**Background**
Integrators who build indoor delivery, inspection and telepresence robots want a ready-made rolling chassis. The product is a low-profile differential-drive robot base with a flat payload deck. It works among people in corridors, on dry, hard floors with ramps, door sills, dust and the odd spilt drink. We are a sheet-metal and machining workshop that also assembles small machines, and expect to sell 200 a year.

**Goals**
- Carry 50 kg, with its centre of gravity within 80 mm of the deck's middle and up to 150 mm above the deck.
- Travel at 1 m/s on the level and 0.5 m/s on 9 degree ramps.
- Cross 10 mm steps and 12.7 mm sills bevelled 1:2.
- Turn on the spot in an 800 mm aisle.
- Stop from 1 m/s within 0.5 m on a level floor, fully laden, and stay put on the ramp if power fails.
- Slow for obstacles ahead, stop on frontal contact, and then be able to back away.
- Run six hours on a charge.
- Show its state to people on either side.

**Constraints**
- Deck no higher than 200 mm; width no more than 550 mm, everything included.
- Mass no more than 35 kg, for two people to lift.
- Payloads bolt on with M5 screws. They need 24 V at 1 A, a CAN connection and a link into the emergency stop.
- A spill on the deck must not reach the electrics through the payload's connection.
- An emergency stop button within reach, and a way to push the base by hand.
- The battery must come out from above, with the wheels in place.
- Factory cost no more than 2,800 euros, battery included.
- Money for two production moulds at most. Our milling machines have three axes.

The designer's answer:

I allow 27 kg for the base in the load cases, so 77 kg laden. A 9 degree ramp then pulls back with 77 × 9.81 × sin 9° = 118 N. With a tyre friction of 0.4, the driven tyres must carry about 118 / 0.4 = 295 N. That figure shapes the chassis more than the payload does.

**Keeping two tyres loaded**

The aisle settles where the drive wheels go. With a body about 650 mm long and the driven axle 110 mm from one end, the far end sweeps a circle of more than a metre. I put the wheels at mid-length and a castor near each corner.

Six wheels on a rigid frame won't do: with one end's castors on a 10 mm step, the middle of the frame rises 5 mm and the drive wheels hang. Springs could press them down, but 295 N of spring is more than the empty base weighs (265 N), so it would lift itself off its castors. The tyres' load has to come from the payload.

So each side gets a rocker with the drive wheel at one end and the front castor at the other, pivoted 110 mm ahead of the axle. Fixing the rear castors to the chassis would be cheapest. But with the payload 80 mm aft, the front pivots take only (218 − 80) / 328 = 42% of it and the tyres half of that, 21%. I therefore add a rear rocker, pivoted 110 mm behind the axle, which carries the rear castor and reaches forward to press on the first rocker through a track roller 30 mm ahead of the axle. Now a load over the front pivot puts 50% on the tyre, and one over the rear pivot 38%. The payload at 80 mm aft gives the tyres 39% of its weight. With their share of the chassis and the wheels' own weight that makes about 32 kg, or 315 N.

The swing is +6.0 and −5.4 degrees at the front rocker, ended by rubber buffers. There are no springs to buy or set, which also serves the cost.

The rockers are 25 mm thick 6061, milled from bar. At 400 of each a year a casting would need tooling and still want its bores machined; milling cuts the pivot bore and the axle seat in one set-up. The pivot shafts are C45, 20 mm in the walls with 16 mm journals. A tyre load of 250 N, 69 mm beyond the journal's root, bends it with 17 N m: 43 MPa, where C45 yields at some 300. Each rocker runs on two PTFE-lined bushes at the ends of a 40 mm sleeve, because tyre and castor stand beside it.

**A motor and a brake for each wheel**

On the ramp each 140 mm wheel needs 59 N × 0.07 m = 4.1 N m. Two gearmotors 150 mm long would fill 300 of the 332 mm between the tyres, just where the battery should lie. I build a direct-drive motor into each hub instead: 5 N m rated, 10 peak, turning at 136 rpm for 1 m/s. We buy the frameless stator and rotor and turn the housing. The axle stands still and is hollow, so the leads leave through it.

Motors alone can't hold a ramp without power. A spring-applied brake of 6 N m sits on the rocker, round a hexagon on the hub cover, so it takes its width from the gap beside the wheel. Two brakes give 12 / 0.07 = 171 N against the ramp's 118 N. From 1 m/s, 77 kg stops in 0.23 m, plus 0.05 m while the brakes close.

A steel cap in a flat of the axle clamps it into the rocker and takes the torque. With the skin and the cap off and its leads unplugged, the motor comes out along its axle.

**Frame and skin**

The tray and side walls are 3 mm 5052 for low mass; the two end shelves are 3 mm galvanised steel. All are lasered and folded, and locating pins replace a welding jig. The battery, 195 × 130 × 72 mm, stands on the tray between the pivot shafts, under two straps.

A moulded shell would use up the mould money on a 600 mm tool. The skin is 1.2 mm stainless sheet in two U-shaped halves that slide on from the ends. Only the ribbed red rim between skirt and deck is injection moulded; its halves are identical, so one mould makes both. The tyre takes the second mould. The end blocks of the contact edge are printed.

The 4 mm deck has sixteen holes over M5 clinch nuts in the frame, so payload bolts pull on the frame. Four of them take the deck's own screws; a silicone plug closes each of the other twelve until a payload bolt needs it. The payload's two sockets stand on a plate under a deck opening, inside a foam gasket meant to keep a spill there out of the base.

**Stopping, and backing off**

Two ultrasonic sensors slow the base first. A pressure-sensitive edge round the front is the last resort, and a bracket behind each end of the skirt takes bumps to the frame. One series chain feeds the contactor and both brakes: stop button, payload link, edge relay, controller. Any open link, or a lost supply, closes the brakes. After a bump the controller may bridge the edge relay only, and reverse at 0.1 m/s. A held button lifts the brakes for pushing. The stop button stands on the frame, and the rear buffers reach 15 mm beyond it, so a wall meets them first. A lamp behind a red lens on each side shows the state.

**Leads, assembly and service**

The motor supply runs along the right wall; the long leads from the rear controls and the payload's sockets to the boards run along the left. Motor leads have a loop for the rocker's swing; each brake lead joins the frame near the pivot, where it hardly moves.

Tray, shelves and walls go together first, then buffers and pivot shafts. On each side the rear rocker goes on before the front one, which arrives with its motor. Electrics, battery, wheel covers, skirts and contact edge follow, and the deck goes on last. For the battery, I take off the payload and four deck screws, draw its plug, release the straps and ease them out past two supply leads.

**Against the brief**

- Payload of 50 kg in its zone: met on the level, with over 40% of the weight on the tyres, and castors rated for 75 kg each, nearly the whole laden base. Outside the zone it is touchy: with some 17 kg of base resting on the pivots, about 17 × 110 / 136 = 14 kg on the front row of holes tips an otherwise empty deck on to its buffers.
- Speed: 1 m/s met by the motor's rating: 150 W at 5 N m is 286 rpm, against 136. The ramp's 4.1 N m is within 5 N m, but I expect the closed hub to shed the heat of only about 3 N m without end. Long ramps are therefore missed so far; a thermistor guards the winding, but only by stopping the base. I ask the buyer how long his ramps are; the heating is then to be worked out and tested, and a larger motor or better cooling fitted if need be.
- Ramp grip: missed so far. A stop downhill needs a friction of about 0.6, and a tyre compound has still to be found and proved at 0.6 on dusty and damp floors; giving the tyres more of the weight instead would take it off the castors, which already come close to lifting. Swing: to be tested; the crest uses an estimated 5.1 of the 5.4 degrees, tolerances still to be reckoned in.
- Steps: missed square on from a standstill with the load off centre. A 75 mm castor needs 0.93 of its load to mount 10 mm: about 190 N for the pair at one end with the payload central, over 250 N with it 80 mm toward that end. The motors peak at 286 N, but grip at a friction of 0.6 is only about 190 to 230 N. The tyres themselves need 0.6 to climb the edge (√(70² − 60²) / 60), so a central load isn't shown to pass either. Such steps must be taken at an angle or, going forwards, with a run-up, to be tested; reversing is too slow for one. Even 100 mm castors would need 0.75 of their load, over 200 N, so I ask the buyer: will a run-up do? Sills: to be tested with the new compound, for the 1:2 bevel needs a friction of 0.5 at the tyres.
- Stopping: met by calculation, 0.28 m of the 0.5 m with good grip; about 0.37 m at a friction of 0.4. The margin against tipping is thin when backing: an estimated 182 N of braking would lift a castor pair, and the brakes give 171 N. The controller therefore holds all reversing to 0.1 m/s, which can lift the base by only 0.5 mm (v² / 2g) and spares people behind. A hard start forwards lifts the same castors, and 190 N of grip allows it, so the controller also holds acceleration to 0.5 m/s²: up the ramp the tyres then push with 118 + 77 × 0.5 = 157 N. Holding without power: the brakes suffice; grip as above.
- Obstacles and contact: stop and back-off provided, to be tested; slowing for people missed so far. The sides behind the edge and the rear have no contact sensing. From 1 m/s the base runs on 0.28 m after a touch, so the sensors must first slow it to suit the edge's give, to be worked out. Plain ultrasonic ones can miss a trouser leg, so this slowing needs safety-rated sensors and control, whose room and price are still to be checked.
- Turning: met, a circle of about 704 mm over the rear buffers, in an 800 mm aisle.
- Six hours: to be tested. 480 Wh allows 80 W on average, payload included; steady driving with a hungry payload may exceed that. The payload's 24 W, the brakes' 24 W and 4 W for contactor and edge relay leave 28 W for motors and electronics. The draw over a working day has to be worked out; if it is too high, the battery must grow.
- Deck height: met, 175 of 200 mm. Width: met, 498 of 550 mm over the end blocks.
- Mass: estimated at 24 kg, and within the limit of 35 kg even at my 27 kg allowance; to be weighed.
- M5 mounting, 24 V at 1.5 A, CAN and stop link: met. State lamps: met.
- Spill: gasket and hole plugs fitted, to be tested. Open M5 holes would let a drink past the gasket. Where the payload is bolted on, sealing washers go between it and the deck; twelve come with the base.
- Stop button: fitted, but only at the rear and 144 mm above the floor, so one has to stoop. A second button, in a box on 2 m of lead, therefore comes with every base, to be mounted on the payload about a metre above the floor. Its lead plugs into the payload's power socket, and the payload takes its supply and stop link from terminals in the box. Without that plug the stop chain stays open.
- Hand pushing: met. With a flat battery the brakes would stay shut, so the release button has a second feed: a 24 V, 2 Ah pack that comes with the base plugs into the charging socket and lifts both brakes, at 1 A, for nearly two hours. It has a pin of its own there, for through the charging pins it would drain into the flat battery.
- Battery access: met.
- Two moulds and three-axis milling: met.
- Cost: not costed; the parts and hours must be priced against the 2,800 euros before release. Folded sheet, the shared rim mould and springless rockers serve it.

The model that follows has neither a proved tyre compound nor the safety-rated sensors and control. Both must be right before release, and the buyer's answers on the steps and ramps must be in. What comes loose with the base isn't drawn: the boxed stop button, the brakes' 24 V pack and the sealing washers.

design.py (build123d, millimetres) builds the pieces and their assembly, and ends with product, the parts list, where each made piece names the folder of its shop programs. Its other words: bodies: what moves as one, the first standing still; joins: how the copies of a body hold; joints: a tree, each at 0 in the pose drawn; stops: copies that meet at the end of a range; followers: pushed along until they touch; rolls: how it runs on the floor; cables: drawn only; order: each copy with the way it comes from, and how far; show: about six seconds of the product at work; along: threaded on before the wire is fixed; carries: the load of its use; yearly: how many are made in a year; spec: the ratings, loads, sizes and flows of such a product; drives: what moves each axis; tools: tool points with their payload; tolerances: datums, sizes and fits that matter, by piece. Part 1 of 3:

FILE: design.py
"""Low-profile differential-drive robot base: two braked hub-motor wheels, four castors, 50 kg payload deck.

On each side a rocker carries the drive wheel and the front castor, and a rear rocker with the rear castor bears on it by a roller.
The chassis stands on the four pivots, and on a level floor the tyres take over 40% of the laden weight wherever the payload stands in its zone.
The payload's centre of gravity belongs within 80 of the deck's middle, and up to 150 above the deck.

The front (safety edge) is at -x, the left side at -y. Frame and skin are drawn where they stand, pieces used on
both sides as for the right one; the pieces of a wheel lie about its axis, z outboard from the tyre's middle.
"""

import math

from build123d import *


# ---------------------------------------------------------------- skirt, deck and trim
HALF_L, HALF_W, CORNER_R = 300, 235, 105
SKIRT_T, SKIRT_TOP = 1.2, 173
SKIRT_FRONT_Z, SKIRT_REAR_Z = 56, 40  # lower edges
SKIRT_SEAM = 1.6  # gap between the two halves
ARCH_X, ARCH_HALF, ARCH_TOP, ARCH_LEAN = -6, 95, 130, 30  # wheel arch: middle, half length on top, height, flanks
SLOT_X, SLOT_Z, SLOT_L, SLOT_W = 128.5, 91, 64, 4
SONAR_Y, SONAR_Z, SONAR_FACE, SONAR_DISC, SONAR_D = 105, 101, 30, 18, 24
POST_Y, POST_Z, POST_D = 80, 134, 14  # skirt screws and the posts behind them
SKIRT_STUD_X, SKIRT_STUD_Z = 160, 80
BUTTON_Y, CHARGE_Y, CONTROLS_Z = 45, -45, 144  # rear controls, either side of the stop button
RELEASE_Y, RELEASE_Z = -105, 112  # button that lifts the brakes while it is held
STOP_X, STOP_OPENING = 298, 32  # the stop button stands on the frame with its whole head outside, and the skirt slides off over it
REAR_BUFFER = (25, 40, 16)  # diameter, height, stud; they stand 15 beyond the stop button

DECK_L, DECK_W, DECK_R, DECK_T, DECK_TOP = 556, 436, 85, 4, 175
DECK_Z = DECK_TOP - DECK_T
RAIL_Y, RAIL_XS, END_ROW_X, END_ROW_Y = 132, (20, 113, 246), 246, 46.5  # payload holes
HATCH_X, HATCH_L, HATCH_W = 155, 33, 62  # cable opening
DECK_HOLE, DECK_SINK = 6.5, 11.2  # room for the frame's scatter round an M5; countersink for ISO 10642 M5

RIM_W, RIM_WALL, RIM_Z, RIM_PLAY, RIB_PITCH, RIB_T, DRAFT = 24, 2.5, 161, 0.3, 12, 2, 1
RIM_STUD_X, RIM_STUD_Y, RIM_STUD_Z, RIM_TAB_W, RIM_TAB_H, RIM_TAB_T, TAB_DRAFT = 130, 110, 153, 18, 14, 2.5, 0.55

LENS_L, LENS_D, LENS_Z, LENS_H, LENS_PLAY = 121, 16, 140, 34, 1
LENS_BEVEL, LENS_NOTCH_L, LENS_NOTCH_R = 3, 56, 4
LENS_POCKET, LENS_POCKET_R = (96, 22, 13), 5.5  # length, height, depth
LENS_MID, LENS_SCREW_X, LENS_FOOT_Y, LENS_THREAD = 15, 54, 11, 9.5
LAMP_SCREW_Z, LAMP_BOARD, LAMP_BOARD_R, LAMP_PLUG = 19, (118, 24), 2, (0, 5)

COVER_T, COVER_R, COVER_HALF, COVER_Z, COVER_FLANGE = 2.5, 2.5, 170, 54, 19
COVER_Y = HALF_W - SKIRT_T  # outer face
COVER_STUD_X, COVER_STUD_Z = 150, 106

EDGE_Z, EDGE_H, EDGE_D, EDGE_END_X = 63, 14, 11, -150  # safety edge
EDGE_LEAD_X = -180
BLOCK_X0, BLOCK_X1, BLOCK_H, BLOCK_D, BLOCK_SCREW_X, BLOCK_SINK = -161, -124, 20, 14, -130, 4

# ---------------------------------------------------------------- frame
T, BEND_R = 3, 3
TRAY_Z, TRAY_X, TRAY_LIP_X, FRAME_Y = 30, 129, 168, 153
SHELF_Z = 122  # underside of both shelves, clear of the rockers
SHELF_X0, END_X, END_HALF, END_LIP_X, RELIEF = 133, 265, 92, 235, 4
STOP_WINDOW, CONTROL_HOLES_Z = (26, 20), 147  # ways through the rear end wall, midway between its bends
ARM_X0, ARM_X1, ARM_TIP = 137, 163, 12  # arms that carry the wheel covers
WALL_Y, WALL_X, KEEL_X, WING_X0, WING_Y = 113, 260, 130, 134, 141  # the shallow wing's flange leaves room for the punch
FLOOR_SCREW, LIP_SCREW_X, LIP_SCREW_YS = (108, 137), 148, (95, 131)
PIN_D, PIN_L, PIN_HOLE, FLOOR_PIN_X, LIP_PIN_Y = 5, 10, 5.2, 66, 106  # two pins locate each shelf and each wall on the tray
PIN_SHANK, PIN_SHANK_L = 5.5, 2.3  # the shank is the size of its hole in the tray
FUSE_X, CONTACTOR_X, SWITCHGEAR_PITCH, SWITCHGEAR_Z = -26, 44, 56, 140
CLIP_X, CLIP_Z, CLIP_D, CLIP_T, CLIP_REACH = 66, 88, 10, 1.2, 13
RUN_CLIP_XS, RUN_CLIP_Z = (25, 68), 147  # on the left wall: the lower run's clips, the upper run's
GROMMET_X, GROMMET_Z, GROMMET_HOLE, BRAKE_GROMMET = 205, 148, 20, (-108, 112)
LEAD_HOLE, LEAD_HOLE_Z = 40, 70
HOLDER, HOLDER_BORE, HOLDER_RISE, HOLDER_X, HOLDER_Z = (16, 16, 1.5), 5, 4.5, -100, 124  # self-adhesive lead holders
BRAKE_WAY_X, BRAKE_WAY_Y = 53, 119  # notches in which the brakes swing
BRACKET_X, BRACKET_W, BRACKET_H, BRACKET_SCREW_Y, BRACKET_HOLE = 230, 120, 64, 22, 6.5
FRONT_BRACKET_W, FRONT_BRACKET_T, FRONT_BRACKET_R = 150, 4, 5
STOP_BRACKET_W, STOP_BRACKET_TOP = 64, 159
CLEAR = {3: 3.4, 4: 4.5, 5: 5.5, 6: 6.6}
PITCH = {3: 0.5, 4: 0.7, 5: 0.8, 6: 1}
CLINCH = {4: (5.4, 7.9, 2), 5: (6.4, 8.7, 2), 6: (8.75, 11.05, 4)}  # shank, body, height
STANDOFF_D, STANDOFF_L = 4.2, 10

# ---------------------------------------------------------------- castors
CASTOR_X, CASTOR_Y, CASTOR_Z, CASTOR_D, CASTOR_TRAIL = 218, 112, 96, 75, 18
CASTOR_W, CASTOR_WHEEL_W, CASTOR_TREAD, CASTOR_POCKETS = 62, 21, 2.5, 12
CASTOR_PLATE, CASTOR_PLATE_T, CASTOR_HOLES, CASTOR_RACE_H, CASTOR_PIN = 60, 2, 46, 7, 10

# ---------------------------------------------------------------- hub motor
WHEEL_D, WHEEL_Y, TYRE_HALF, TYRE_R, SIPES = 140, 189, 23, 6, 24
AXLE_Z = WHEEL_D / 2
HUB_D, HUB_BOSS_D, HUB_BOSS_Z = 118, 88, 29
TYRE_SEAT, TYRE_BEAD, LIP_Z, GLUE = 114, 119, 20, 0.1
HUB_BORE, HUB_ROOM, HUB_FLOOR, HUB_RELIEF, HUB_RELIEF_Z = 100, 92, 18, 22, 27
HUB_PCD, HUB_SCREWS, HUB_THREAD = 107, 6, 8
LID_SPIGOT_Z, LID_BOSS_D, LID_BOSS_Z, LID_HEX, LID_HOLE, LID_RELIEF = -17, 47, -40.5, 42, 25, 29  # the hexagon drives the brake's disc
SEAL_D, SEAL_W, SEAL_Z = 30, 7, -40  # shaft seal 17 x 30 x 7
INNER_BEARING, OUTER_BEARING = (17, 22.8, 35, 10), (12, 17.1, 28, 8)  # 6003, 6001: bore, inner ring, outside, width
INNER_SHOULDER, END_PLAY, TIGHT = -21, 0.15, 0.02  # outer rings sit in N7 bores, the key in a P9 keyway
STACK_HALF, STATOR_D, STATOR_BORE, SLOTS, COIL_HEAD = 12, 88, 56, 24, 4
AIR_GAP, MAGNET_T, MAGNETS = 0.5, 2, 20
SPIDER_RIM, SPIDER_TOP, SPIDER_RECESS, SPIDER_SEAT_Z, SPIDER_BORE = 60, 14, 36, -4, 20
RING_D, RING_BORE, RING_T, READER_R, READER_SCREW_ANGLE = 50, 40, 2.5, 23, 25  # encoder
AXLE_D, AXLE_END, AXLE_FLAT, AXLE_FLAT_L, AXLE_COLLAR, AXLE_BORE = 16, -70, 7, 24.4, 22, 9  # the flat is measured from the axis
AXLE_SLOT_Z, AXLE_SLOT_L, AXLE_SLOT_W, AXLE_PRESS = -13, 13, 8, 0.04
KEY_W, KEY_L, KEY_Z, KEY_DEPTH, KEY_TOP = 6, 14, 6, 3.5, 12.8  # DIN 6885 A 6 x 6 x 14
BRAKE_D, BRAKE_BORE, BRAKE_L, BRAKE_MAGNET_L, BRAKE_SCREW_R, BRAKE_THREAD = 90, 49, 18, 10, 40, 13
DISC_D, DISC_T, DISC_Z, DISC_PLAY = 70, 3, 12.6, 0.2

# ---------------------------------------------------------------- rockers
PIVOT_X, PIVOT_Z, PIVOT_BOSS_R = 110, 62, 18  # one shaft ahead of the axles, one behind
ROCKER_Y, ROCKER_T, ROCKER_R, NOSE_X, NOSE_H, SADDLE_X = 133.5, 25, 4, 160, 15, -30
TRACK_END_X, TAIL_X, TAIL_Z = -18, 48, 80  # behind the roller's track the top falls away, clear of the rear rocker's arm
ROLLER_X, ROLLER_D, ROLLER_W, ROLLER_PIN = -30, 19, 12, 6  # NATR6 track roller; its place sets the tyres' share of a load at the rear
ROLLER_Z = CASTOR_Z + ROLLER_D / 2
BEAM_T, BEAM_LOW, BEAM_TOP, BEAM_KNEE_X, BEAM_STEP_X, BEAM_ROOT_X, BEAM_R = 20, 99, 116, 56, 80, 97, 10  # the rear rocker's arm, thinner to pass the brake
BEAM_TIP_X, FORK_END_X, FORK_W = ROLLER_X - 8, ROLLER_X + 12, ROLLER_W + 0.4
ROCKER_IN, ROCKER_OUT = ROCKER_Y - ROCKER_T / 2, ROCKER_Y + ROCKER_T / 2
CLAMP_GAP, CAP, CAP_SCREW, CAP_THREAD, AXLE_PLAY = 0.2, (42, 24, 6), (13, 5), 13, 0.04
SADDLE_Z = AXLE_Z - AXLE_FLAT + CLAMP_GAP
FOOT_T, FOOT_EDGE, FOOT_KNEE_X, FOOT_NECK_X, FOOT_END_X, FOOT_SCREW_XS, FOOT_THREAD = 6, 32, 156, 138, 102, (111, 129, 147), 12
FOOT_TOP = CASTOR_Z + FOOT_T
SLEEVE_D, SLEEVE_L, SLEEVE_COLLAR, SLEEVE_PRESS = 24, 40, 28, 0.04
BUSH_BORE, BUSH_D, BUSH_L, BUSH_FLANGE, BUSH_WALL = 16, 18, 12, 24, 1
SHAFT_D, SHAFT_PLAY, JOURNAL_PLAY, SIDE_PLAY, SHAFT_THREAD, END_WASHER = 20, 0.05, 0.03, 0.2, 17, (25, 6.4, 1.5)
SHAFT_SHOULDER, SHAFT_END = ROCKER_IN - BUSH_WALL - SIDE_PLAY, ROCKER_IN + SLEEVE_L + BUSH_WALL + SIDE_PLAY
KEEPER, KEEPER_X, KEEPER_PITCH, KEEPER_FLAT, KEEPER_PLAY = (44, 20, 6), PIVOT_X - 10, 26, 7, 0.15  # the flat is measured from the shaft's axis
KEEPER_Z = PIVOT_Z + KEEPER_FLAT + KEEPER_PLAY + KEEPER[1] / 2
ROCKER_STOP, FRONT_STOP, STOP_POST_L, BUFFER_PLATE_T, BUFFER_R = (20, 10, 10), (-194, 104), 35, 2, 1  # the first: diameter, height, stud

# ---------------------------------------------------------------- battery and electrics
BATTERY, PAD, PAD_R, PAD_ROOM = (195, 130, 72), (24, 120, 4), 3, 3
BATTERY_Z = TRAY_Z + T  # it stands between the pivot shafts, with a pad against each
BATTERY_TOP = BATTERY_Z + BATTERY[2]
STRAP_XS, STRAP_W, STRAP_T, STRAP_R, STRAP_STUD_Y, STRAP_HALF = (-82, 82), 24, 2, 2, 81, 91
DRIVER_X, DRIVER, DRIVER_FOOT, DRIVER_BODY_W, DRIVER_HOLES = 198, (83, 123, 25), 2, 104, (48, 114)
DRIVER_Z = SHELF_Z + T
PILLAR_L, PLATE, PLATE_X, PAYLOAD_SOCKET_X, PAYLOAD_SOCKET_Y = 35, (102, 130, 2), 180, 149, 15
PLATE_Z = DRIVER_Z + DRIVER_FOOT + PILLAR_L
GASKET_HOLE, GASKET_W, GASKET_T = (HATCH_L + 2, HATCH_W + 2), 7, 10  # squeezed to 7 under the deck
EDGE_RELAY, EDGE_RELAY_PITCH, EDGE_RELAY_Z = (85, 30, 24), 96, 147
BOARD, BOARD_R, BOARD_T, BOARD_HOLES, BOARD_X, BOARD_Y = (90, 80), 3, 1.6, (82, 72), -182, 43
BOARD_Z = SHELF_Z + STANDOFF_L
POWER_PLUGS = {"battery": (37, 25), "coil": (37, 13.5), "button": (37, 2), "stop": (37, -9.5), "payload": (37, -23.5), "link": (-6, -30),
               "charger": (4.5, 26), "edge relay": (-37, -8), "left brake": (-23, 33), "right brake": (-11, 33), "release": (-8, 18), "driver": (-19, 4.5)}
CONTROL_PLUGS = {"link": (-6, 30), "driver": (37, 12), "payload": (37, -8), "right sonar": (-37, 12), "left sonar": (-37, -12),
                 "edge": (-24, -33), "left lamp": (-10, -33), "right lamp": (-26, 30)}
GX_D, GX_HOLE, BUTTON_D, BUTTON_HOLE, STOP_D, STOP_HOLE = 16, 16.2, 19, 19.2, 16, 16.2

UP = (Align.CENTER, Align.CENTER, Align.MIN)
DOWN = (Align.CENTER, Align.CENTER, Align.MAX)
SIDES = ENDS = (-1, 1)  # left, right; front, rear


# ================================================================ patterns and small helpers
def four(x, y):
    return [(e * x, s * y) for s in SIDES for e in ENDS]


def about(centre, x, y):
    return [(centre[0] + u, centre[1] + v) for u, v in four(x / 2, y / 2)]


def polar(radius, angle):
    return radius * math.cos(math.radians(angle)), radius * math.sin(math.radians(angle))


def arch_x(end, z):
    """Where the wheel arch's flank passes the height z."""
    return ARCH_X + end * (ARCH_HALF + (ARCH_TOP - z) * math.tan(math.radians(ARCH_LEAN)))


PAYLOAD_HOLES = [p for x in RAIL_XS for p in four(x, RAIL_Y)] + four(END_ROW_X, END_ROW_Y)
DECK_SCREWS = four(RAIL_XS[1], RAIL_Y)
OPEN_HOLES = [p for p in PAYLOAD_HOLES if p not in DECK_SCREWS]
BRACKET_SCREWS = four(END_ROW_X, BRACKET_SCREW_Y)
CASTOR_SCREWS = [p for c in four(CASTOR_X, CASTOR_Y) for p in about(c, CASTOR_HOLES, CASTOR_HOLES)]
LIP_SCREWS = four(LIP_SCREW_X, LIP_SCREW_YS[0])  # shelf to tray
WING_SCREWS = four(LIP_SCREW_X, LIP_SCREW_YS[1]) + four(END_ROW_X, LIP_SCREW_YS[1])  # wall to shelf
FLOOR_PINS, LIP_PINS = four(FLOOR_PIN_X, FLOOR_SCREW[1]), four(LIP_SCREW_X, LIP_PIN_Y)
STRAP_STUDS = [(x, s * STRAP_STUD_Y) for x in STRAP_XS for s in SIDES]
BOARD_POSTS = [p for s in SIDES for p in about((BOARD_X, s * BOARD_Y), *BOARD_HOLES)]
DRIVER_POSTS = about((DRIVER_X, 0), *DRIVER_HOLES)
SWITCHGEAR_XS = [x + u * SWITCHGEAR_PITCH / 2 for x in (FUSE_X, CONTACTOR_X) for u in ENDS]
CLIPS = [(CLIP_X, s, CLIP_Z, 1) for s in SIDES] + [(e * x, -1, RUN_CLIP_Z, way) for x, way in zip(RUN_CLIP_XS, (-1, 1)) for e in ENDS]  # x, side, z, loop up or down
WALL_NUTS = [(x, 1, SWITCHGEAR_Z) for x in SWITCHGEAR_XS] + [clip[:3] for clip in CLIPS]
PIVOTS = [(e * PIVOT_X, PIVOT_Z) for e in ENDS]
KEEPER_SCREWS = [(e * KEEPER_X + u * KEEPER_PITCH / 2, KEEPER_Z) for e in ENDS for u in ENDS]
EDGE_RELAY_SCREWS = [(s * EDGE_RELAY_PITCH / 2, EDGE_RELAY_Z) for s in SIDES]
FRONT_STOPS = [(FRONT_STOP[0], s * FRONT_STOP[1]) for s in SIDES]
BRAKE_HOLES = [(0, s * BRAKE_SCREW_R) for s in SIDES]
HUB_HOLES = [polar(HUB_PCD / 2, k * 360 / HUB_SCREWS) for k in range(HUB_SCREWS)]
READER_HOLES = [polar(READER_R, 90 + s * READER_SCREW_ANGLE) for s in SIDES]


def folded(line, thickness, radius):
    """The section of a sheet that is bent at right angles; line is its middle."""
    ways = [(Vector(b) - Vector(a)).normalized() for a, b in zip(line, line[1:])]
    lefts = [Vector(-w.Y, w.X) for w in ways]
    shifts = [lefts[0], *(a + b for a, b in zip(lefts, lefts[1:])), lefts[-1]]
    faces = [[Vector(p) + shift * (side * thickness / 2) for p, shift in zip(line, shifts)] for side in (1, -1)]
    with BuildSketch(mode=Mode.PRIVATE) as section:
        with BuildLine():
            Polyline(*faces[0], *faces[1][::-1], close=True)
        make_face()
        for k in range(1, len(line) - 1):
            inner, outer = faces if ways[k - 1].cross(ways[k]).Z > 0 else faces[::-1]
            fillet(section.vertices().sort_by_distance(inner[k])[0], radius)
            fillet(section.vertices().sort_by_distance(outer[k])[0], radius + thickness)
    return section.sketch


def rounded_polygon(corners):
    """An outline through (x, y) or (x, y, corner radius)."""
    with BuildSketch(mode=Mode.PRIVATE) as outline:
        with BuildLine():
            Polyline(*[c[:2] for c in corners], close=True)
        make_face()
        for c in corners:
            if len(c) > 2:
                fillet(outline.vertices().sort_by_distance((*c[:2], 0))[0], c[2])
    return outline.sketch


def drilled(plane, depth, *rows):
    """Holes from a plane along its normal, as a tool to subtract; a row is a diameter and its places."""
    with BuildPart(mode=Mode.PRIVATE) as holes:
        with BuildSketch(plane):
            for diameter, places in rows:
                with Locations(*places):
                    Circle(diameter / 2)
        extrude(amount=depth)
    return holes.part


def turned(profile):
    """A body of revolution about z from (diameter, z) corners."""
    with BuildPart(mode=Mode.PRIVATE) as body:
        with BuildSketch(Plane.XZ):
            with BuildLine():
                Polyline(*[(d / 2, z) for d, z in profile], close=True)
            make_face()
        revolve(axis=Axis.Z)
    return body.part


def tapped(size, depth):
    """A blind tapped hole from z = 0 down: the thread, then three pitches of tap drill and its point."""
    core, end = size - PITCH[size], -depth - 3 * PITCH[size]
    return turned([(0, 0), (size, 0), (size, -depth), (core, -depth), (core, end), (0, end - core / 2 / math.tan(math.radians(59)))])


def facing(origin, way, x_dir=None):
    """A place whose z axis points that way."""
    return Plane(origin, x_dir=x_dir or ((0, 1, 0) if way[0] else (1, 0, 0)), z_dir=way).location


def along_y(y):
    """A sketch plane (x, z) at y, whose normal points to -y."""
    return Plane.XZ.offset(-y)


# ================================================================ skin
def make_deck():
    with BuildPart() as deck:
        with BuildSketch(Plane.XY.offset(DECK_Z)):
            RectangleRounded(DECK_L, DECK_W, DECK_R)
            with Locations((HATCH_X, 0)):
                RectangleRounded(HATCH_L, HATCH_W, 2, mode=Mode.SUBTRACT)
            with Locations(*PAYLOAD_HOLES):
                Circle(DECK_HOLE / 2, mode=Mode.SUBTRACT)
        extrude(amount=DECK_T)
        with Locations(*[(x, y, DECK_TOP) for x, y in DECK_SCREWS]):
            CounterSinkHole(DECK_HOLE / 2, DECK_SINK / 2, counter_sink_angle=90)
    return deck.part


def make_hole_plug():
    """Keeps a spill out of a free payload hole; drawn as squeezed there, flush with the deck."""
    with BuildPart() as plug:
        Cylinder(DECK_HOLE / 2, DECK_T, align=UP)
    return plug.part


def skirt_half(end, low):
    """A U of brushed sheet with half a wheel arch and half a lens notch in each leg."""
    notch, seam, far = end * (LENS_L / 2 + LENS_PLAY), end * SKIRT_SEAM / 2, end * (HALF_L + 1)
    with BuildPart(mode=Mode.PRIVATE) as skirt:
        with BuildSketch(Plane.XY.offset(low)):
            RectangleRounded(2 * HALF_L, 2 * HALF_W, CORNER_R)
            RectangleRounded(2 * (HALF_L - SKIRT_T), 2 * (HALF_W - SKIRT_T), CORNER_R - SKIRT_T, mode=Mode.SUBTRACT)
        extrude(amount=SKIRT_TOP - low)
        with BuildSketch(Plane.XZ):
            add(rounded_polygon([(far, low), (arch_x(end, low), low, 6), (arch_x(end, ARCH_TOP), ARCH_TOP, 3), (seam, ARCH_TOP),
                                 (seam, LENS_Z - LENS_PLAY), (notch, LENS_Z - LENS_PLAY), (notch, SKIRT_TOP, 2), (far, SKIRT_TOP)]))
        extrude(amount=HALF_W + 1, both=True, mode=Mode.INTERSECT)
        add(drilled(Plane.YZ.offset(far), -end * 5, (CLEAR[6], [(s * POST_Y, POST_Z) for s in SIDES])), mode=Mode.SUBTRACT)
    return skirt.part


def make_front_skirt():
    with BuildPart() as skirt:
        add(skirt_half(-1, SKIRT_FRONT_Z))
        add(drilled(Plane.YZ.offset(-HALF_L), SKIRT_T, (SONAR_D + 0.4, [(s * SONAR_Y, SONAR_Z) for s in SIDES])), mode=Mode.SUBTRACT)
        add(drilled(along_y(-COVER_Y), SKIRT_T, (6, [(EDGE_LEAD_X, EDGE_Z)])), mode=Mode.SUBTRACT)  # safety edge's lead
    return skirt.part


def make_rear_skirt():
    with BuildPart() as skirt:
        add(skirt_half(1, SKIRT_REAR_Z))
        with BuildSketch(Plane.XZ):
            with Locations((SLOT_X, SLOT_Z)):
                SlotOverall(SLOT_L, SLOT_W, rotation=90 + ARCH_LEAN)
        extrude(amount=HALF_W + 1, both=True, mode=Mode.SUBTRACT)
        add(drilled(Plane.YZ.offset(HALF_L), -SKIRT_T, (STOP_OPENING, [(0, CONTROLS_Z)]), (BUTTON_HOLE, [(BUTTON_Y, CONTROLS_Z), (RELEASE_Y, RELEASE_Z)]),
                    (GX_HOLE, [(CHARGE_Y, CONTROLS_Z)])), mode=Mode.SUBTRACT)
    return skirt.part


def make_rim_half():
    """The rear one: a ribbed cove between skirt and deck, parted at its underside. Sections run inward from the skirt."""
    x, y, r, start = HALF_L - SKIRT_T, COVER_Y, CORNER_R, LENS_L / 2 + LENS_PLAY
    floor, inner, under_deck, lean = RIM_Z + RIM_WALL, RIM_W - RIM_WALL, DECK_Z - RIM_PLAY, 0.2
    with BuildPart(mode=Mode.PRIVATE) as rib:
        with BuildSketch():
            with BuildLine():
                Polyline((inner + 1, 167), (inner + 1, floor - 1), (12, floor - 1), (1, 167), (1, SKIRT_TOP), (RIM_WALL, SKIRT_TOP))
                RadiusArc((RIM_WALL, SKIRT_TOP), (inner + 1, 167), -24)
            make_face()
        extrude(amount=RIB_T, both=True)
        with BuildSketch(Plane.YZ):
            with Locations((RIM_Z, 0)):
                Trapezoid(RIB_T, SKIRT_TOP - RIM_Z + 1, 90 - DRAFT, rotation=-90, align=(Align.CENTER, Align.MIN))
        extrude(amount=RIM_W, mode=Mode.INTERSECT)
    with BuildPart(mode=Mode.PRIVATE) as tab:  # a fork that drops over a stud of the skirt
        with BuildSketch(Plane.XY.offset(RIM_Z)):
            Rectangle(RIM_TAB_W, RIM_TAB_T, align=(Align.CENTER, Align.MAX))
        extrude(amount=-RIM_TAB_H, taper=TAB_DRAFT)
        with BuildSketch(Plane.XZ):
            add(rounded_polygon([(-3.5, RIM_Z - RIM_TAB_H), (3.5, RIM_Z - RIM_TAB_H), (3, RIM_STUD_Z + 3.5, 2.5), (-3, RIM_STUD_Z + 3.5, 2.5)]))
        extrude(amount=RIM_TAB_T, mode=Mode.SUBTRACT)
    with BuildPart() as rim:
        with BuildLine() as path:
            FilletPolyline((start - 1, y), (x, y), (x, -y), (start - 1, -y), radius=r)
        with BuildSketch(Plane((start - 1, y, 0), x_dir=(0, -1, 0), z_dir=(-1, 0, 0))):
            with BuildLine():
                Polyline((12, floor), (inner, floor), (inner + lean, under_deck), (RIM_W - lean, under_deck), (RIM_W, RIM_Z),
                         (0, RIM_Z), (lean, SKIRT_TOP), (RIM_WALL - lean, SKIRT_TOP))
                RadiusArc((RIM_WALL - lean, SKIRT_TOP), (12, floor), -11)
            make_face()
        line = path.wire()
        sweep(path=line)
        with BuildLine() as groove:  # cored from below for an even wall
            FilletPolyline((start + RIM_WALL, y), (x, y), (x, -y), (start + RIM_WALL, -y), radius=r)
        with BuildSketch(Plane((start + RIM_WALL, y, 0), x_dir=(0, -1, 0), z_dir=(-1, 0, 0))):
            add(rounded_polygon([(RIM_WALL + 0.1, RIM_Z), (7, RIM_Z), (4.3, RIM_Z + 3), (RIM_WALL + lean, RIM_Z + 3)]))
        sweep(path=groove.wire(), mode=Mode.SUBTRACT)
        ribs = round(line.length / RIB_PITCH)
        with Locations(*[Plane(line @ t, x_dir=(line % t).cross(Vector(0, 0, 1)), z_dir=-(line % t)) for t in ((k + 0.5) / ribs for k in range(ribs))]):
            add(rib.part)
        with Locations(*[Location(*place) for s in SIDES for place in (((RIM_STUD_X, s * y, 0), 90 - s * 90), ((x, s * RIM_STUD_Y, 0), -90))]):
            add(tab.part)
        split(bisect_by=Plane((start, 0, RIM_Z), z_dir=(1, 0, -math.tan(math.radians(DRAFT)))))
    return rim.part


def make_lens():
    """The face is at y = 0 and the foot at z = 0."""
    with BuildPart() as lens:
        Box(LENS_L, LENS_D, LENS_H, align=(Align.CENTER, Align.MIN, Align.MIN))
        chamfer(lens.edges().filter_by(Axis.X).group_by(Axis.Z)[-1].sort_by(Axis.Y)[0], LENS_BEVEL)
        with BuildPart(mode=Mode.SUBTRACT) as notch:  # the bevel steps down in the middle
            with BuildSketch(Plane.XY.offset(LENS_H - LENS_BEVEL)):
                with Locations((0, LENS_BEVEL - LENS_NOTCH_R)):
                    SlotOverall(LENS_NOTCH_L, 2 * LENS_NOTCH_R)
            extrude(amount=LENS_BEVEL + 1)
            extrude(notch.faces().sort_by(Axis.Z)[0], amount=LENS_BEVEL + 0.5, taper=45)
        with BuildSketch(along_y(LENS_D)):  # room for the LEDs
            with Locations((0, LENS_MID)):
                RectangleRounded(*LENS_POCKET[:2], LENS_POCKET_R)
        extrude(amount=LENS_POCKET[2], mode=Mode.SUBTRACT)
        for e in ENDS:
            add(facing((e * LENS_SCREW_X, LENS_D, LAMP_SCREW_Z), (0, 1, 0)) * tapped(3, LENS_THREAD), mode=Mode.SUBTRACT)
            add(facing((e * LENS_SCREW_X, LENS_FOOT_Y, 0), (0, 0, -1)) * tapped(3, LENS_THREAD), mode=Mode.SUBTRACT)
    return lens.part


def make_right_wheel_cover():
    middle = COVER_Y - COVER_T / 2
    with BuildPart() as cover:
        extrude(Plane.YZ * folded([(middle, COVER_Z), (middle, LENS_Z - COVER_T / 2), (COVER_Y - COVER_FLANGE, LENS_Z - COVER_T / 2)], COVER_T, COVER_R),
                amount=COVER_HALF, both=True)  # the flange carries the lens
        fillet(cover.edges().filter_by(Axis.Y).group_by(Axis.Z)[0], 3)
        with BuildSketch(along_y(COVER_Y)):  # the skirts' studs slide into these
            with Locations(*[(e * COVER_HALF, SKIRT_STUD_Z) for e in ENDS]):
                SlotCenterToCenter(2 * (COVER_HALF - SKIRT_STUD_X + 1), 6.4)
        extrude(amount=COVER_T, mode=Mode.SUBTRACT)
        add(drilled(along_y(COVER_Y), COVER_T, (4, [(e * COVER_STUD_X, COVER_STUD_Z) for e in ENDS]), (CLINCH[4][0], [(BLOCK_SCREW_X, EDGE_Z)])), mode=Mode.SUBTRACT)
        add(drilled(Plane.XY.offset(LENS_Z), -COVER_T, (CLEAR[3], [(e * LENS_SCREW_X, HALF_W - LENS_FOOT_Y) for e in ENDS])), mode=Mode.SUBTRACT)
    return cover.part


def make_left_wheel_cover():
    with BuildPart() as cover:
        add(mirror(make_right_wheel_cover(), Plane.XZ, mode=Mode.PRIVATE))
    return cover.part


def edge_section(play=0):
    """The safety edge's nose: u out from the skirt, v up from its middle."""
    h, d = EDGE_H / 2 + play, EDGE_D + play
    return rounded_polygon([(0, -h), (d, -h, 6 + play), (d, h, 6 + play), (0, h)])


def make_safety_edge():
    x, y = HALF_L - CORNER_R, HALF_W - CORNER_R
    with BuildPart() as edge:
        with BuildLine(Plane.XY.offset(EDGE_Z)) as path:
            Line((EDGE_END_X, HALF_W), (-x, HALF_W))
            RadiusArc((-x, HALF_W), (-HALF_L, y), -CORNER_R)
            Line((-HALF_L, y), (-HALF_L, -y))
            RadiusArc((-HALF_L, -y), (-x, -HALF_W), -CORNER_R)
            Line((-x, -HALF_W), (EDGE_END_X, -HALF_W))
        with BuildSketch(Plane.YZ.offset(EDGE_END_X)):
            with Locations((HALF_W, EDGE_Z)):
                add(edge_section())
            with Locations((HALF_W + EDGE_D / 2, EDGE_Z)):
                Circle(2.5, mode=Mode.SUBTRACT)  # switching chamber
        sweep(path=path.wire())
    return edge.part


def make_end_block():
    """Its back lies on the skirt at z = 0; x is the product's, y = 0 the safety edge's middle."""
    h = BLOCK_H / 2
    with BuildPart() as block:
        extrude(rounded_polygon([(BLOCK_X0, -h), (BLOCK_X1 - 5, -h, 3), (BLOCK_X1, 5 - h, 3), (BLOCK_X1, h - 5, 3), (BLOCK_X1 - 5, h, 3), (BLOCK_X0, h)]),
                amount=BLOCK_D, dir=(0, 0, 1))
        fillet(block.faces().sort_by(Axis.Z)[-1].edges(), 1.5)
        extrude(Plane((BLOCK_X0, 0, 0), x_dir=(0, 0, 1), z_dir=(1, 0, 0)) * edge_section(0.3), amount=EDGE_END_X - BLOCK_X0 + 1, dir=(1, 0, 0), mode=Mode.SUBTRACT)
        with Locations((BLOCK_SCREW_X, 0, 0)):
            Cylinder(5, SKIRT_T, align=DOWN)  # boss that reaches the wheel cover
        with Locations((BLOCK_SCREW_X, 0, BLOCK_D)):
            CounterBoreHole(CLEAR[4] / 2, 3.8, BLOCK_SINK)
    return block.part


# ================================================================ frame
def make_tray():
    """The battery's bay; its end walls are narrow, for the rockers pass on either side."""
    x, low, high, root = TRAY_X - T / 2, TRAY_Z + T / 2, SHELF_Z - T / 2, TRAY_X - T - BEND_R - RELIEF
    with BuildPart() as tray:
        extrude(Plane.XZ * folded([(-TRAY_LIP_X, high), (-x, high), (-x, low), (x, low), (x, high), (TRAY_LIP_X, high)], T, BEND_R), amount=WALL_Y, both=True)
        with BuildSketch(Plane.XY.offset(TRAY_Z)):
            Rectangle(2 * root, 2 * FRAME_Y)
            with Locations(*[(0, s * FRAME_Y) for s in SIDES]):
                RectangleRounded(2 * BRAKE_WAY_X, 2 * (FRAME_Y - BRAKE_WAY_Y), 5, mode=Mode.SUBTRACT)
        extrude(amount=T)
        fillet([e for e in tray.edges().filter_by(Axis.Z) if abs(e.center().X) > TRAY_LIP_X - 1 or abs(e.center().Y) > FRAME_Y - 1], 5)
        add(drilled(Plane.XY.offset(TRAY_Z), T, (CLEAR[5], four(*FLOOR_SCREW)), (5, STRAP_STUDS), (PIN_SHANK, FLOOR_PINS)), mode=Mode.SUBTRACT)
        add(drilled(Plane.XY.offset(SHELF_Z), -T, (6, LIP_SCREWS), (PIN_SHANK, LIP_PINS)), mode=Mode.SUBTRACT)
    return tray.part


def side_wall(side):
    """A channel that opens outward, drawn on the right: deep in the middle for the rockers, shallow over the castors."""
    y, top, keel = WALL_Y + T / 2, DECK_Z - T / 2, TRAY_Z + T
    outboard = lambda places: [p for p in places if p[1] > WALL_Y]
    channel = lambda z, edge: folded([(FRAME_Y, top), (y, top), (y, z + T / 2), (edge, z + T / 2)], T, BEND_R)
    with BuildPart(mode=Mode.PRIVATE) as wall:
        extrude(Plane.YZ * channel(keel, FRAME_Y), amount=KEEL_X, both=True)
        for e in ENDS:
            extrude(Plane.YZ.offset(e * WING_X0) * channel(SHELF_Z + T, WING_Y), amount=WALL_X - WING_X0, dir=(e, 0, 0))
            extrude(Plane.YZ.offset(e * KEEL_X) * folded([(FRAME_Y, top), (y, top), (y, SHELF_Z + 4 * T)], T, BEND_R),
                    amount=WING_X0 - KEEL_X, dir=(e, 0, 0))  # bend relief
        with Locations((0, WALL_Y, keel + BEND_R + 2 * T)):
            Box(2 * BRAKE_WAY_X, 2 * (FRAME_Y - WALL_Y), 4 * T, align=DOWN, mode=Mode.SUBTRACT)
        fillet([e for e in wall.edges().filter_by(Axis.Z) if e.center().Y > WING_Y - 1], 5)
        add(drilled(Plane.XY.offset(DECK_Z), -T, (CLINCH[5][0], outboard(PAYLOAD_HOLES)), (6, [(0, ROCKER_Y)])), mode=Mode.SUBTRACT)
        add(drilled(Plane.XY.offset(SHELF_Z + T), T, (CLINCH[5][0], outboard(WING_SCREWS))), mode=Mode.SUBTRACT)
        add(drilled(Plane.XY.offset(keel), T, (CLINCH[5][0], outboard(four(*FLOOR_SCREW))), (PIN_HOLE, outboard(FLOOR_PINS))), mode=Mode.SUBTRACT)
        add(drilled(along_y(WALL_Y), -T, (SHAFT_D, PIVOTS), (LEAD_HOLE, [(0, LEAD_HOLE_Z)]), (GROMMET_HOLE, [(-GROMMET_X, GROMMET_Z), BRAKE_GROMMET]),
                    (CLINCH[4][0], [(x, z) for x, s, z in WALL_NUTS if s == side])), mode=Mode.SUBTRACT)
    return wall.part


def make_right_side_wall():
    return side_wall(1)


def make_left_side_wall():
    with BuildPart() as wall:
        add(mirror(side_wall(-1), Plane.XZ, mode=Mode.PRIVATE))
        add(drilled(along_y(-WALL_Y), T, (CLINCH[5][0], KEEPER_SCREWS)), mode=Mode.SUBTRACT)
    return wall.part


def shelf(end):
    """Its end wall holds skirt and deck, its arms hold the wheel covers."""
    z, x, y, root = SHELF_Z + T / 2, END_X - T / 2, COVER_Y - COVER_T - T / 2, END_X - T - BEND_R - RELIEF
    tip = COVER_STUD_Z - ARM_TIP
    here = lambda places: [p for p in places if p[0] * end > SHELF_X0]
    with BuildPart(mode=Mode.PRIVATE) as plate:
        with BuildSketch(Plane.XY.offset(SHELF_Z)):
            add(rounded_polygon([(end * SHELF_X0, -FRAME_Y), (end * root, -FRAME_Y, 8), (end * root, FRAME_Y, 8), (end * SHELF_X0, FRAME_Y)]))
        extrude(amount=T, dir=(0, 0, 1))
        extrude(Plane.XZ * folded([(end * root, z), (end * x, z), (end * x, DECK_Z - T / 2), (end * END_LIP_X, DECK_Z - T / 2)], T, BEND_R), amount=END_HALF, both=True)
        for s in SIDES:
            extrude(Plane.YZ.offset(end * ARM_X0) * folded([(s * FRAME_Y, z), (s * y, z), (s * y, tip)], T, BEND_R), amount=ARM_X1 - ARM_X0, dir=(end, 0, 0))
        fillet([e for e in plate.edges().filter_by(Axis.Y) if abs(e.center().Z - tip) < 1 and abs(e.center().Y) > FRAME_Y], 5)
        fillet([e for e in plate.edges().filter_by(Axis.Z) if e.center().Z > DECK_Z - T], 5)
        add(drilled(Plane.YZ.offset(end * END_X), -end * T, (CLEAR[6], [(s * POST_Y, POST_Z) for s in SIDES])), mode=Mode.SUBTRACT)
        add(drilled(Plane.XY.offset(SHELF_Z), T, (6, here(WING_SCREWS)), (PIN_HOLE, here(LIP_PINS)), (CLINCH[5][0], here(LIP_SCREWS + BRACKET_SCREWS))), mode=Mode.SUBTRACT)
        add(drilled(Plane.XY.offset(DECK_Z), -T, (CLINCH[5][0], here(four(END_ROW_X, END_ROW_Y)))), mode=Mode.SUBTRACT)
        add(drilled(along_y(HALF_W), 2 * HALF_W, (5, [(end * COVER_STUD_X, COVER_STUD_Z)])), mode=Mode.SUBTRACT)
    return plate.part


def make_front_shelf():
    with BuildPart() as plate:
        add(shelf(-1))
        add(drilled(Plane.XY.offset(SHELF_Z), T, (STANDOFF_D, BOARD_POSTS), (CLINCH[6][0], FRONT_STOPS)), mode=Mode.SUBTRACT)
        add(drilled(Plane.YZ.offset(-END_X), T, (CLINCH[4][0], EDGE_RELAY_SCREWS)), mode=Mode.SUBTRACT)
    return plate.part


def make_rear_shelf():
    with BuildPart() as plate:
        add(shelf(1))
        add(drilled(Plane.XY.offset(SHELF_Z), T, (CLINCH[4][0], DRIVER_POSTS)), mode=Mode.SUBTRACT)
        with BuildSketch(Plane.YZ.offset(END_X)):
            with Locations((0, CONTROL_HOLES_Z)):
                RectangleRounded(*STOP_WINDOW, 2)
            with Locations((BUTTON_Y, CONTROL_HOLES_Z), (CHARGE_Y, CONTROL_HOLES_Z)):
                Circle(GROMMET_HOLE / 2)
        extrude(amount=-T, mode=Mode.SUBTRACT)
    return plate.part


POST_L = HALF_L - SKIRT_T - END_X


def make_skirt_post():
    with BuildPart() as post:
        Cylinder(POST_D / 2, POST_L, align=UP)
        chamfer(post.edges().filter_by(GeomType.CIRCLE), 0.5)
        Hole(3)  # M6, tapped from both ends
    return post.part


def bracket(face, width, tip, t=T, r=BEND_R):
    """An angle that is screwed under a shelf, at z = 0; its face lies at x = face and runs to z = tip."""
    x = face - t / 2
    with BuildPart(mode=Mode.PRIVATE) as angle:
        extrude(Plane.XZ * folded([(BRACKET_X, -t / 2), (x, -t / 2), (x, tip)], t, r), amount=width / 2, both=True)
        fillet(angle.edges().filter_by(Axis.X).group_by(Axis.Z)[-1 if tip > 0 else 0], 5)
        fillet(angle.edges().filter_by(Axis.Z).group_by(Axis.X)[0], 3)
        add(drilled(Plane.XY, -t, (BRACKET_HOLE, [p for p in BRACKET_SCREWS if p[0] > 0])), mode=Mode.SUBTRACT)
    return angle.part


def make_front_skirt_bracket():
    """Is set against the skirt behind the safety edge, and takes a bump to the frame."""
    return bracket(HALF_L - SKIRT_T, FRONT_BRACKET_W, -BRACKET_H, FRONT_BRACKET_T, FRONT_BRACKET_R)


def make_rear_skirt_bracket():
    return bracket(HALF_L - SKIRT_T, BRACKET_W, -BRACKET_H)


def make_stop_bracket():
    with BuildPart() as angle:
        add(bracket(STOP_X, STOP_BRACKET_W, STOP_BRACKET_TOP - SHELF_Z))
        add(drilled(Plane.YZ.offset(STOP_X), -T, (STOP_HOLE, [(0, CONTROLS_Z - SHELF_Z)])), mode=Mode.SUBTRACT)
    return angle.part


def make_battery_strap():
    y, foot, top = BATTERY[1] / 2 + 1 + STRAP_T / 2, BATTERY_Z + STRAP_T / 2, BATTERY_TOP + PAD_ROOM + STRAP_T / 2
    with BuildPart() as strap:
        extrude(Plane.YZ * folded([(-STRAP_HALF, foot), (-y, foot), (-y, top), (y, top), (y, foot), (STRAP_HALF, foot)], STRAP_T, STRAP_R), amount=STRAP_W / 2, both=True)
        fillet([e for e in strap.edges().filter_by(Axis.Z) if abs(e.center().Y) > STRAP_HALF - 1], 4)
        add(drilled(Plane.XY.offset(BATTERY_Z), STRAP_T, (6.5, [(0, s * STRAP_STUD_Y) for s in SIDES])), mode=Mode.SUBTRACT)
    return strap.part


def make_battery_pad():
    with BuildPart() as pad:
        with BuildSketch():
            RectangleRounded(*PAD[:2], PAD_R)
        extrude(amount=PAD[2])
    return pad.part


def make_socket_plate():
    with BuildPart() as plate:
        with BuildSketch(Plane.XY.offset(PLATE_Z)):
            with Locations((PLATE_X, 0)):
                RectangleRounded(*PLATE[:2], 6)
            with Locations(*DRIVER_POSTS):
                Circle(5 / 2, mode=Mode.SUBTRACT)
            with Locations(*[(PAYLOAD_SOCKET_X, s * PAYLOAD_SOCKET_Y) for s in SIDES]):
                Circle(GX_HOLE / 2, mode=Mode.SUBTRACT)
        extrude(amount=PLATE[2])
    return plate.part


def make_hatch_gasket():
    """Closes the well between socket plate and deck, so that a spill stays out of the robot."""
    with BuildPart() as gasket:
        with BuildSketch():
            RectangleRounded(*(size + 2 * GASKET_W for size in GASKET_HOLE), PAD_R + GASKET_W)
            RectangleRounded(*GASKET_HOLE, PAD_R, mode=Mode.SUBTRACT)
        extrude(amount=GASKET_T)
    return gasket.part


# ================================================================ rockers
def keel_corner(end, ahead, behind):
    """The corner at which a rocker's two lower flanks, from the points ahead and behind, run round the boss of that end's pivot."""
    pivot = (end * PIVOT_X, PIVOT_Z)
    front, rear = (math.atan2(z - PIVOT_Z, x - pivot[0]) + way * math.acos(PIVOT_BOSS_R / math.dist((x, z), pivot)) for (x, z), way in ((ahead, 1), (behind, -1)))
    u, v = polar(PIVOT_BOSS_R / abs(math.cos((rear - front) / 2)), math.degrees(front + rear) / 2 + 180)
    return pivot[0] + u, PIVOT_Z + v, PIVOT_BOSS_R


def rocker_outline():
    """In x and z: a flat top for the foot and the roller, and an underside that runs round the pivot's boss and up to the axle's saddle."""
    nose, saddle = (-NOSE_X, CASTOR_Z - NOSE_H), (SADDLE_X, SADDLE_Z)
    return rounded_polygon([(*nose, ROCKER_R), keel_corner(-1, nose, saddle), (*saddle, 3 * ROCKER_R), (TAIL_X, SADDLE_Z, ROCKER_R),
                            (TAIL_X, TAIL_Z, ROCKER_R), (TRACK_END_X, CASTOR_Z, ROCKER_R), (-NOSE_X, CASTOR_Z, ROCKER_R)])


def rear_rocker_outline():
    """In x and z: the same nose and boss, and an arm that reaches forward over the axle."""
    nose, knee = (NOSE_X, CASTOR_Z - NOSE_H), (BEAM_KNEE_X, BEAM_LOW)
    return rounded_polygon([(BEAM_TIP_X, BEAM_LOW, ROCKER_R), (*knee, 2 * BEAM_R), keel_corner(1, knee, nose), (*nose, ROCKER_R), (NOSE_X, CASTOR_Z, ROCKER_R),
                            (BEAM_ROOT_X, CASTOR_Z, BEAM_R), (BEAM_KNEE_X, BEAM_TOP, 2 * BEAM_R), (BEAM_TIP_X, BEAM_TOP, ROCKER_R)])


def make_rocker():
    """The same on both sides; y = 0 is its middle."""
    with BuildPart() as rocker:
        extrude(Plane.XZ * rocker_outline(), amount=ROCKER_T / 2, both=True)
        with BuildSketch(Plane.XZ):
            with Locations((0, SADDLE_Z)):
                SlotCenterToCenter(2 * (AXLE_Z - SADDLE_Z), AXLE_D, rotation=90)  # the cap draws the axle into this seat
            with Locations(PIVOTS[0]):
                Circle(SLEEVE_D / 2)
        extrude(amount=ROCKER_T, both=True, mode=Mode.SUBTRACT)
        chamfer([e for e in rocker.edges().filter_by(GeomType.CIRCLE) if e.is_closed], 0.5)
        add(drilled(along_y(ROCKER_T / 2), ROCKER_T, (4, [(e * BRAKE_SCREW_R, AXLE_Z) for e in ENDS])), mode=Mode.SUBTRACT)  # M4, tapped from both faces
        with Locations(*[facing((x, y, SADDLE_Z), (0, 0, -1)) for x, y in four(*CAP_SCREW)]):
            add(tapped(5, CAP_THREAD), mode=Mode.SUBTRACT)
        with Locations(*[(-x, 0, CASTOR_Z) for x in FOOT_SCREW_XS]):
            add(tapped(6, FOOT_THREAD), mode=Mode.SUBTRACT)
    return rocker.part


def make_rear_rocker():
    """The same on both sides; y = 0 is its middle."""
    with BuildPart() as rocker:
        extrude(Plane.XZ * rear_rocker_outline(), amount=ROCKER_T / 2, both=True)
        add(drilled(along_y(ROCKER_T / 2), ROCKER_T, (SLEEVE_D, PIVOTS[1:])), mode=Mode.SUBTRACT)
        chamfer([e for e in rocker.edges().filter_by(GeomType.CIRCLE) if e.is_closed], 0.5)
        with BuildSketch(Plane.XY.offset(PIVOT_Z)):
            with Locations(*[(BEAM_STEP_X, s * (BEAM_T + ROCKER_T) / 2) for s in SIDES]):
                Rectangle(BEAM_STEP_X - BEAM_TIP_X, ROCKER_T, align=(Align.MAX, Align.CENTER))
            with Locations((FORK_END_X, 0)):
                Rectangle(FORK_END_X - BEAM_TIP_X, FORK_W, align=(Align.MAX, Align.CENTER))  # fork for the roller
        extrude(amount=BEAM_TOP - PIVOT_Z, mode=Mode.SUBTRACT)
        add(drilled(along_y(BEAM_T / 2), BEAM_T, (ROLLER_PIN - TIGHT, [(ROLLER_X, ROLLER_Z)])), mode=Mode.SUBTRACT)
        with Locations(*[(x, 0, CASTOR_Z) for x in FOOT_SCREW_XS]):
            add(tapped(6, FOOT_THREAD), mode=Mode.SUBTRACT)
    return rocker.part


def make_roller_inner_ring():
    """With its two side washers; z = 0 is its middle."""
    half = [(ROLLER_PIN, ROLLER_W / 2), (ROLLER_D - 4, ROLLER_W / 2), (ROLLER_D - 4, ROLLER_W / 2 - 0.4), (ROLLER_PIN + 4, ROLLER_W / 2 - 0.4)]
    return turned(half + [(d, -z) for d, z in half[::-1]])


def make_roller_outer_ring():
    with BuildPart() as ring:
        Cylinder(ROLLER_D / 2, ROLLER_W - 1)
        chamfer(ring.edges().filter_by(GeomType.CIRCLE), 0.3)
        Hole(ROLLER_PIN / 2 + 2.1)
    return ring.part

def make_roller_pin():
    with BuildPart() as pin:
        Cylinder(ROLLER_PIN / 2, BEAM_T, align=UP)
        chamfer(pin.edges().filter_by(GeomType.CIRCLE), 0.6)
    return pin.part


def make_castor_foot():
    """Lies on the right rear rocker's nose and carries the castor; turned round or over for the other three."""
    tip, inner = CASTOR_X + FOOT_EDGE, CASTOR_Y - FOOT_EDGE
    with BuildPart() as foot:
        with BuildSketch():
            add(rounded_polygon([(tip, ROCKER_OUT, 8), (FOOT_END_X, ROCKER_OUT, 4), (FOOT_END_X, ROCKER_IN, 4), (FOOT_NECK_X, ROCKER_IN, 10), (FOOT_KNEE_X, inner, 10), (tip, inner, 6)]))
            with Locations(*about((CASTOR_X, CASTOR_Y), CASTOR_HOLES, CASTOR_HOLES)):
                Circle(6 / 2, mode=Mode.SUBTRACT)
            with Locations(*[(x, ROCKER_Y) for x in FOOT_SCREW_XS]):
                Circle(CLEAR[6] / 2, mode=Mode.SUBTRACT)
        extrude(amount=FOOT_T)
    return foot.part


def make_axle_cap():
    """Its four screws are tightened to 1.5 N m: 6 kN on the flat, which needs 1.6 kN at peak torque."""
    with BuildPart() as cap:
        with BuildSketch():
            RectangleRounded(*CAP[:2], 4)
            with Locations(*four(*CAP_SCREW)):
                Circle(CLEAR[5] / 2, mode=Mode.SUBTRACT)
        extrude(amount=CAP[2])
    return cap.part


SLEEVE_SEAT = SLEEVE_D + SLEEVE_PRESS
SLEEVE_MOUTH = BUSH_D + 2 * BUSH_WALL  # the chamfer clears the bend under the flange of an ISO 3547 bush
SLEEVE_OUTSIDE = [(SLEEVE_SEAT - 1, 0), (SLEEVE_SEAT, 1), (SLEEVE_SEAT, ROCKER_T), (SLEEVE_COLLAR, ROCKER_T)]


def make_pivot_sleeve():
    """Sets a rocker's two bushes far apart, against the moment of the overhung tyre or castor."""
    with BuildPart() as sleeve:
        add(turned([(BUSH_D, BUSH_WALL), (SLEEVE_MOUTH, 0), *SLEEVE_OUTSIDE, (SLEEVE_COLLAR, SLEEVE_L - 0.5), (SLEEVE_COLLAR - 1, SLEEVE_L),
                    (SLEEVE_MOUTH, SLEEVE_L), (BUSH_D, SLEEVE_L - BUSH_WALL)]))
    return sleeve.part


SHAFT_BODY, JOURNAL = SHAFT_D - SHAFT_PLAY, BUSH_BORE - JOURNAL_PLAY
SHAFT_OUTSIDE = [(JOURNAL - 1, SHAFT_END), (JOURNAL, SHAFT_END - 1), (JOURNAL, SHAFT_SHOULDER), (SHAFT_BODY - 1, SHAFT_SHOULDER), (SHAFT_BODY, SHAFT_SHOULDER - 0.5)]
KEEPER_SLOT_Y, KEEPER_SLOT_W = KEEPER[2] / 2 - WALL_Y, KEEPER[2] + 2 * KEEPER_PLAY


def make_pivot_shaft():
    """Goes through both side walls; z is the product's y, x points up."""
    with BuildPart() as shaft:
        add(turned([(0, SHAFT_END), *SHAFT_OUTSIDE, *[(d, -z) for d, z in SHAFT_OUTSIDE[::-1]], (0, -SHAFT_END)]))
        with Locations(*[facing((0, 0, s * SHAFT_END), (0, 0, s)) for s in SIDES]):
            add(tapped(6, SHAFT_THREAD), mode=Mode.SUBTRACT)
        with Locations((KEEPER_FLAT + SHAFT_D / 2, 0, KEEPER_SLOT_Y)):
            Box(SHAFT_D, SHAFT_D, KEEPER_SLOT_W, mode=Mode.SUBTRACT)
    return shaft.part


def make_keeper():
    """Lies in the pivot shaft's slot: the shaft can neither turn nor slide."""
    with BuildPart() as keeper:
        with BuildSketch():
            RectangleRounded(*KEEPER[:2], 4)
            with GridLocations(KEEPER_PITCH, 0, 2, 1):
                Circle(6 / 2, mode=Mode.SUBTRACT)
        extrude(amount=KEEPER[2])
    return keeper.part


def tube(outer, bore, length):
    with BuildPart(mode=Mode.PRIVATE) as part:
        Cylinder(outer / 2, length, align=UP)
        Hole(bore / 2)
    return part.part


def make_bush():
    end = BUSH_WALL - BUSH_L
    return turned([(BUSH_BORE, end), (BUSH_D - 0.4, end), (BUSH_D, end + 0.6), (BUSH_D, 0), (BUSH_FLANGE, 0), (BUSH_FLANGE, BUSH_WALL), (BUSH_BORE + 1, BUSH_WALL), (BUSH_BORE, 0.5)])


def make_buffer_plate(size):
    """Steel plate and M6 stud of a rubber stop buffer; it seats on z = 0."""
    d, _, stud = size
    return turned([(0, -stud), (5, -stud), (6, 0.5 - stud), (6, 0), (d, 0), (d, BUFFER_PLATE_T), (0, BUFFER_PLATE_T)])


def make_buffer_rubber(size):
    with BuildPart() as rubber:
        with Locations((0, 0, BUFFER_PLATE_T)):
            Cylinder(size[0] / 2, size[1] - BUFFER_PLATE_T, align=UP)
        fillet(rubber.edges().sort_by(Axis.Z)[-1], BUFFER_R)
    return rubber.part


STOP_POST_THREAD = 15


def make_stop_post():
    with BuildPart() as post:
        with BuildSketch():
            RegularPolygon(5, 6, major_radius=False)
        extrude(amount=STOP_POST_L)
        with Locations((0, 0, STOP_POST_L), facing((0, 0, 0), (0, 0, -1))):
            Cylinder(3, STOP_POST_THREAD, align=DOWN, mode=Mode.SUBTRACT)
    return post.part


def swing(top, out, stop_z):
    """Degrees that a rocker turns until its face at the height top meets the rim of a stop, which hangs so far out from the pivot."""
    out, up = out + ROCKER_STOP[0] / 2 - BUFFER_R, stop_z - ROCKER_STOP[1] - PIVOT_Z
    return math.degrees(math.acos((top - PIVOT_Z) / math.hypot(out, up)) - math.atan2(out, up))


def rear_swing(front):
    """The rear rocker's angle at which its roller lies on the front one."""
    reach, rise = PIVOT_X - ROLLER_X, ROLLER_Z - PIVOT_Z
    return front + math.degrees(math.atan2(reach, rise) - math.acos((rise - 2 * PIVOT_X * math.sin(math.radians(front))) / math.hypot(reach, rise)))


def front_swing(rear):
    """The front rocker's angle at which it meets the rear one's roller."""
    roller = Vector(ROLLER_X - PIVOT_X, 0, ROLLER_Z - PIVOT_Z).rotate(Axis.Y, rear) + Vector(2 * PIVOT_X, 0, 0)
    return math.degrees(math.atan2(roller.X, roller.Z) - math.acos((ROLLER_Z - PIVOT_Z) / roller.length))


# one buffer over the front foot and one over the rear rocker's arm end the swing of both rockers
TAIL_STOP_Z = DECK_Z - T - STOP_POST_L
DROOP, BUMP = swing(FOOT_TOP, -FRONT_STOP[0] - PIVOT_X, SHELF_Z), swing(BEAM_TOP, PIVOT_X, TAIL_STOP_Z)
ROCKER_RANGE = [round(front_swing(BUMP), 2), round(DROOP, 2)]  # drive wheel up, drive wheel down
REAR_ROCKER_RANGE = [round(rear_swing(DROOP), 2), round(BUMP, 2)]  # drive wheel down, drive wheel up


# ================================================================ hub motor
def make_tyre():
    """Vulcanised on to the hub."""
    with BuildPart() as tyre:
        with BuildSketch(Plane.XZ):
            add(rounded_polygon([(TYRE_BEAD / 2, -TYRE_HALF), (WHEEL_D / 2, -TYRE_HALF, TYRE_R), (WHEEL_D / 2, TYRE_HALF, TYRE_R), (TYRE_BEAD / 2, TYRE_HALF),
                                 (HUB_D / 2, TYRE_HALF - 0.5), (HUB_D / 2, LIP_Z), (TYRE_SEAT / 2, LIP_Z), (TYRE_SEAT / 2, -LIP_Z), (TYRE_BEAD / 2, -LIP_Z)]))
        revolve(axis=Axis.Z)
        for s in SIDES:  # tread grooves, staggered from side to side
            with BuildSketch(Plane.XY.offset(s * 3)):
                with PolarLocations(WHEEL_D / 2, SIPES, start_angle=(2 + s) * 90 / SIPES):
                    Rectangle(3, 2)
            extrude(amount=s * TYRE_HALF, mode=Mode.SUBTRACT)
    return tyre.part


BEARING_FLOOR = HUB_FLOOR + OUTER_BEARING[3]
HUB_BOSS_SLOPE = 2 * (HUB_BOSS_Z - TYRE_HALF)
HUB_FACE = [(HUB_BOSS_D - HUB_BOSS_SLOPE / 2, HUB_BOSS_Z), (HUB_BOSS_D + HUB_BOSS_SLOPE / 2, TYRE_HALF), (HUB_D - 1, TYRE_HALF), (HUB_D, TYRE_HALF - 0.5)]
HUB_OUTSIDE = [(TYRE_SEAT, -LIP_Z), (TYRE_SEAT, LIP_Z), (HUB_D, LIP_Z)]
HUB_INSIDE = [(HUB_BORE + 1, -LIP_Z), (HUB_BORE, 0.5 - LIP_Z), (HUB_BORE, STACK_HALF), (HUB_ROOM, STACK_HALF), (HUB_ROOM, HUB_FLOOR), (OUTER_BEARING[2] + 1, HUB_FLOOR),
              (OUTER_BEARING[2] - TIGHT, HUB_FLOOR + 0.5), (OUTER_BEARING[2] - TIGHT, BEARING_FLOOR), (HUB_RELIEF, BEARING_FLOOR)]


def make_hub():
    with BuildPart() as hub:
        add(turned([(0, HUB_BOSS_Z), *HUB_FACE, *HUB_OUTSIDE[::-1], *HUB_INSIDE, (HUB_RELIEF, HUB_RELIEF_Z), (0, HUB_RELIEF_Z)]))
        with Locations(*[facing((x, y, -LIP_Z), (0, 0, -1)) for x, y in HUB_HOLES]):
            add(tapped(3, HUB_THREAD), mode=Mode.SUBTRACT)
    return hub.part


LID_SPIGOT, LID_SEAT_Z = HUB_BORE - 0.05, INNER_SHOULDER - INNER_BEARING[3]
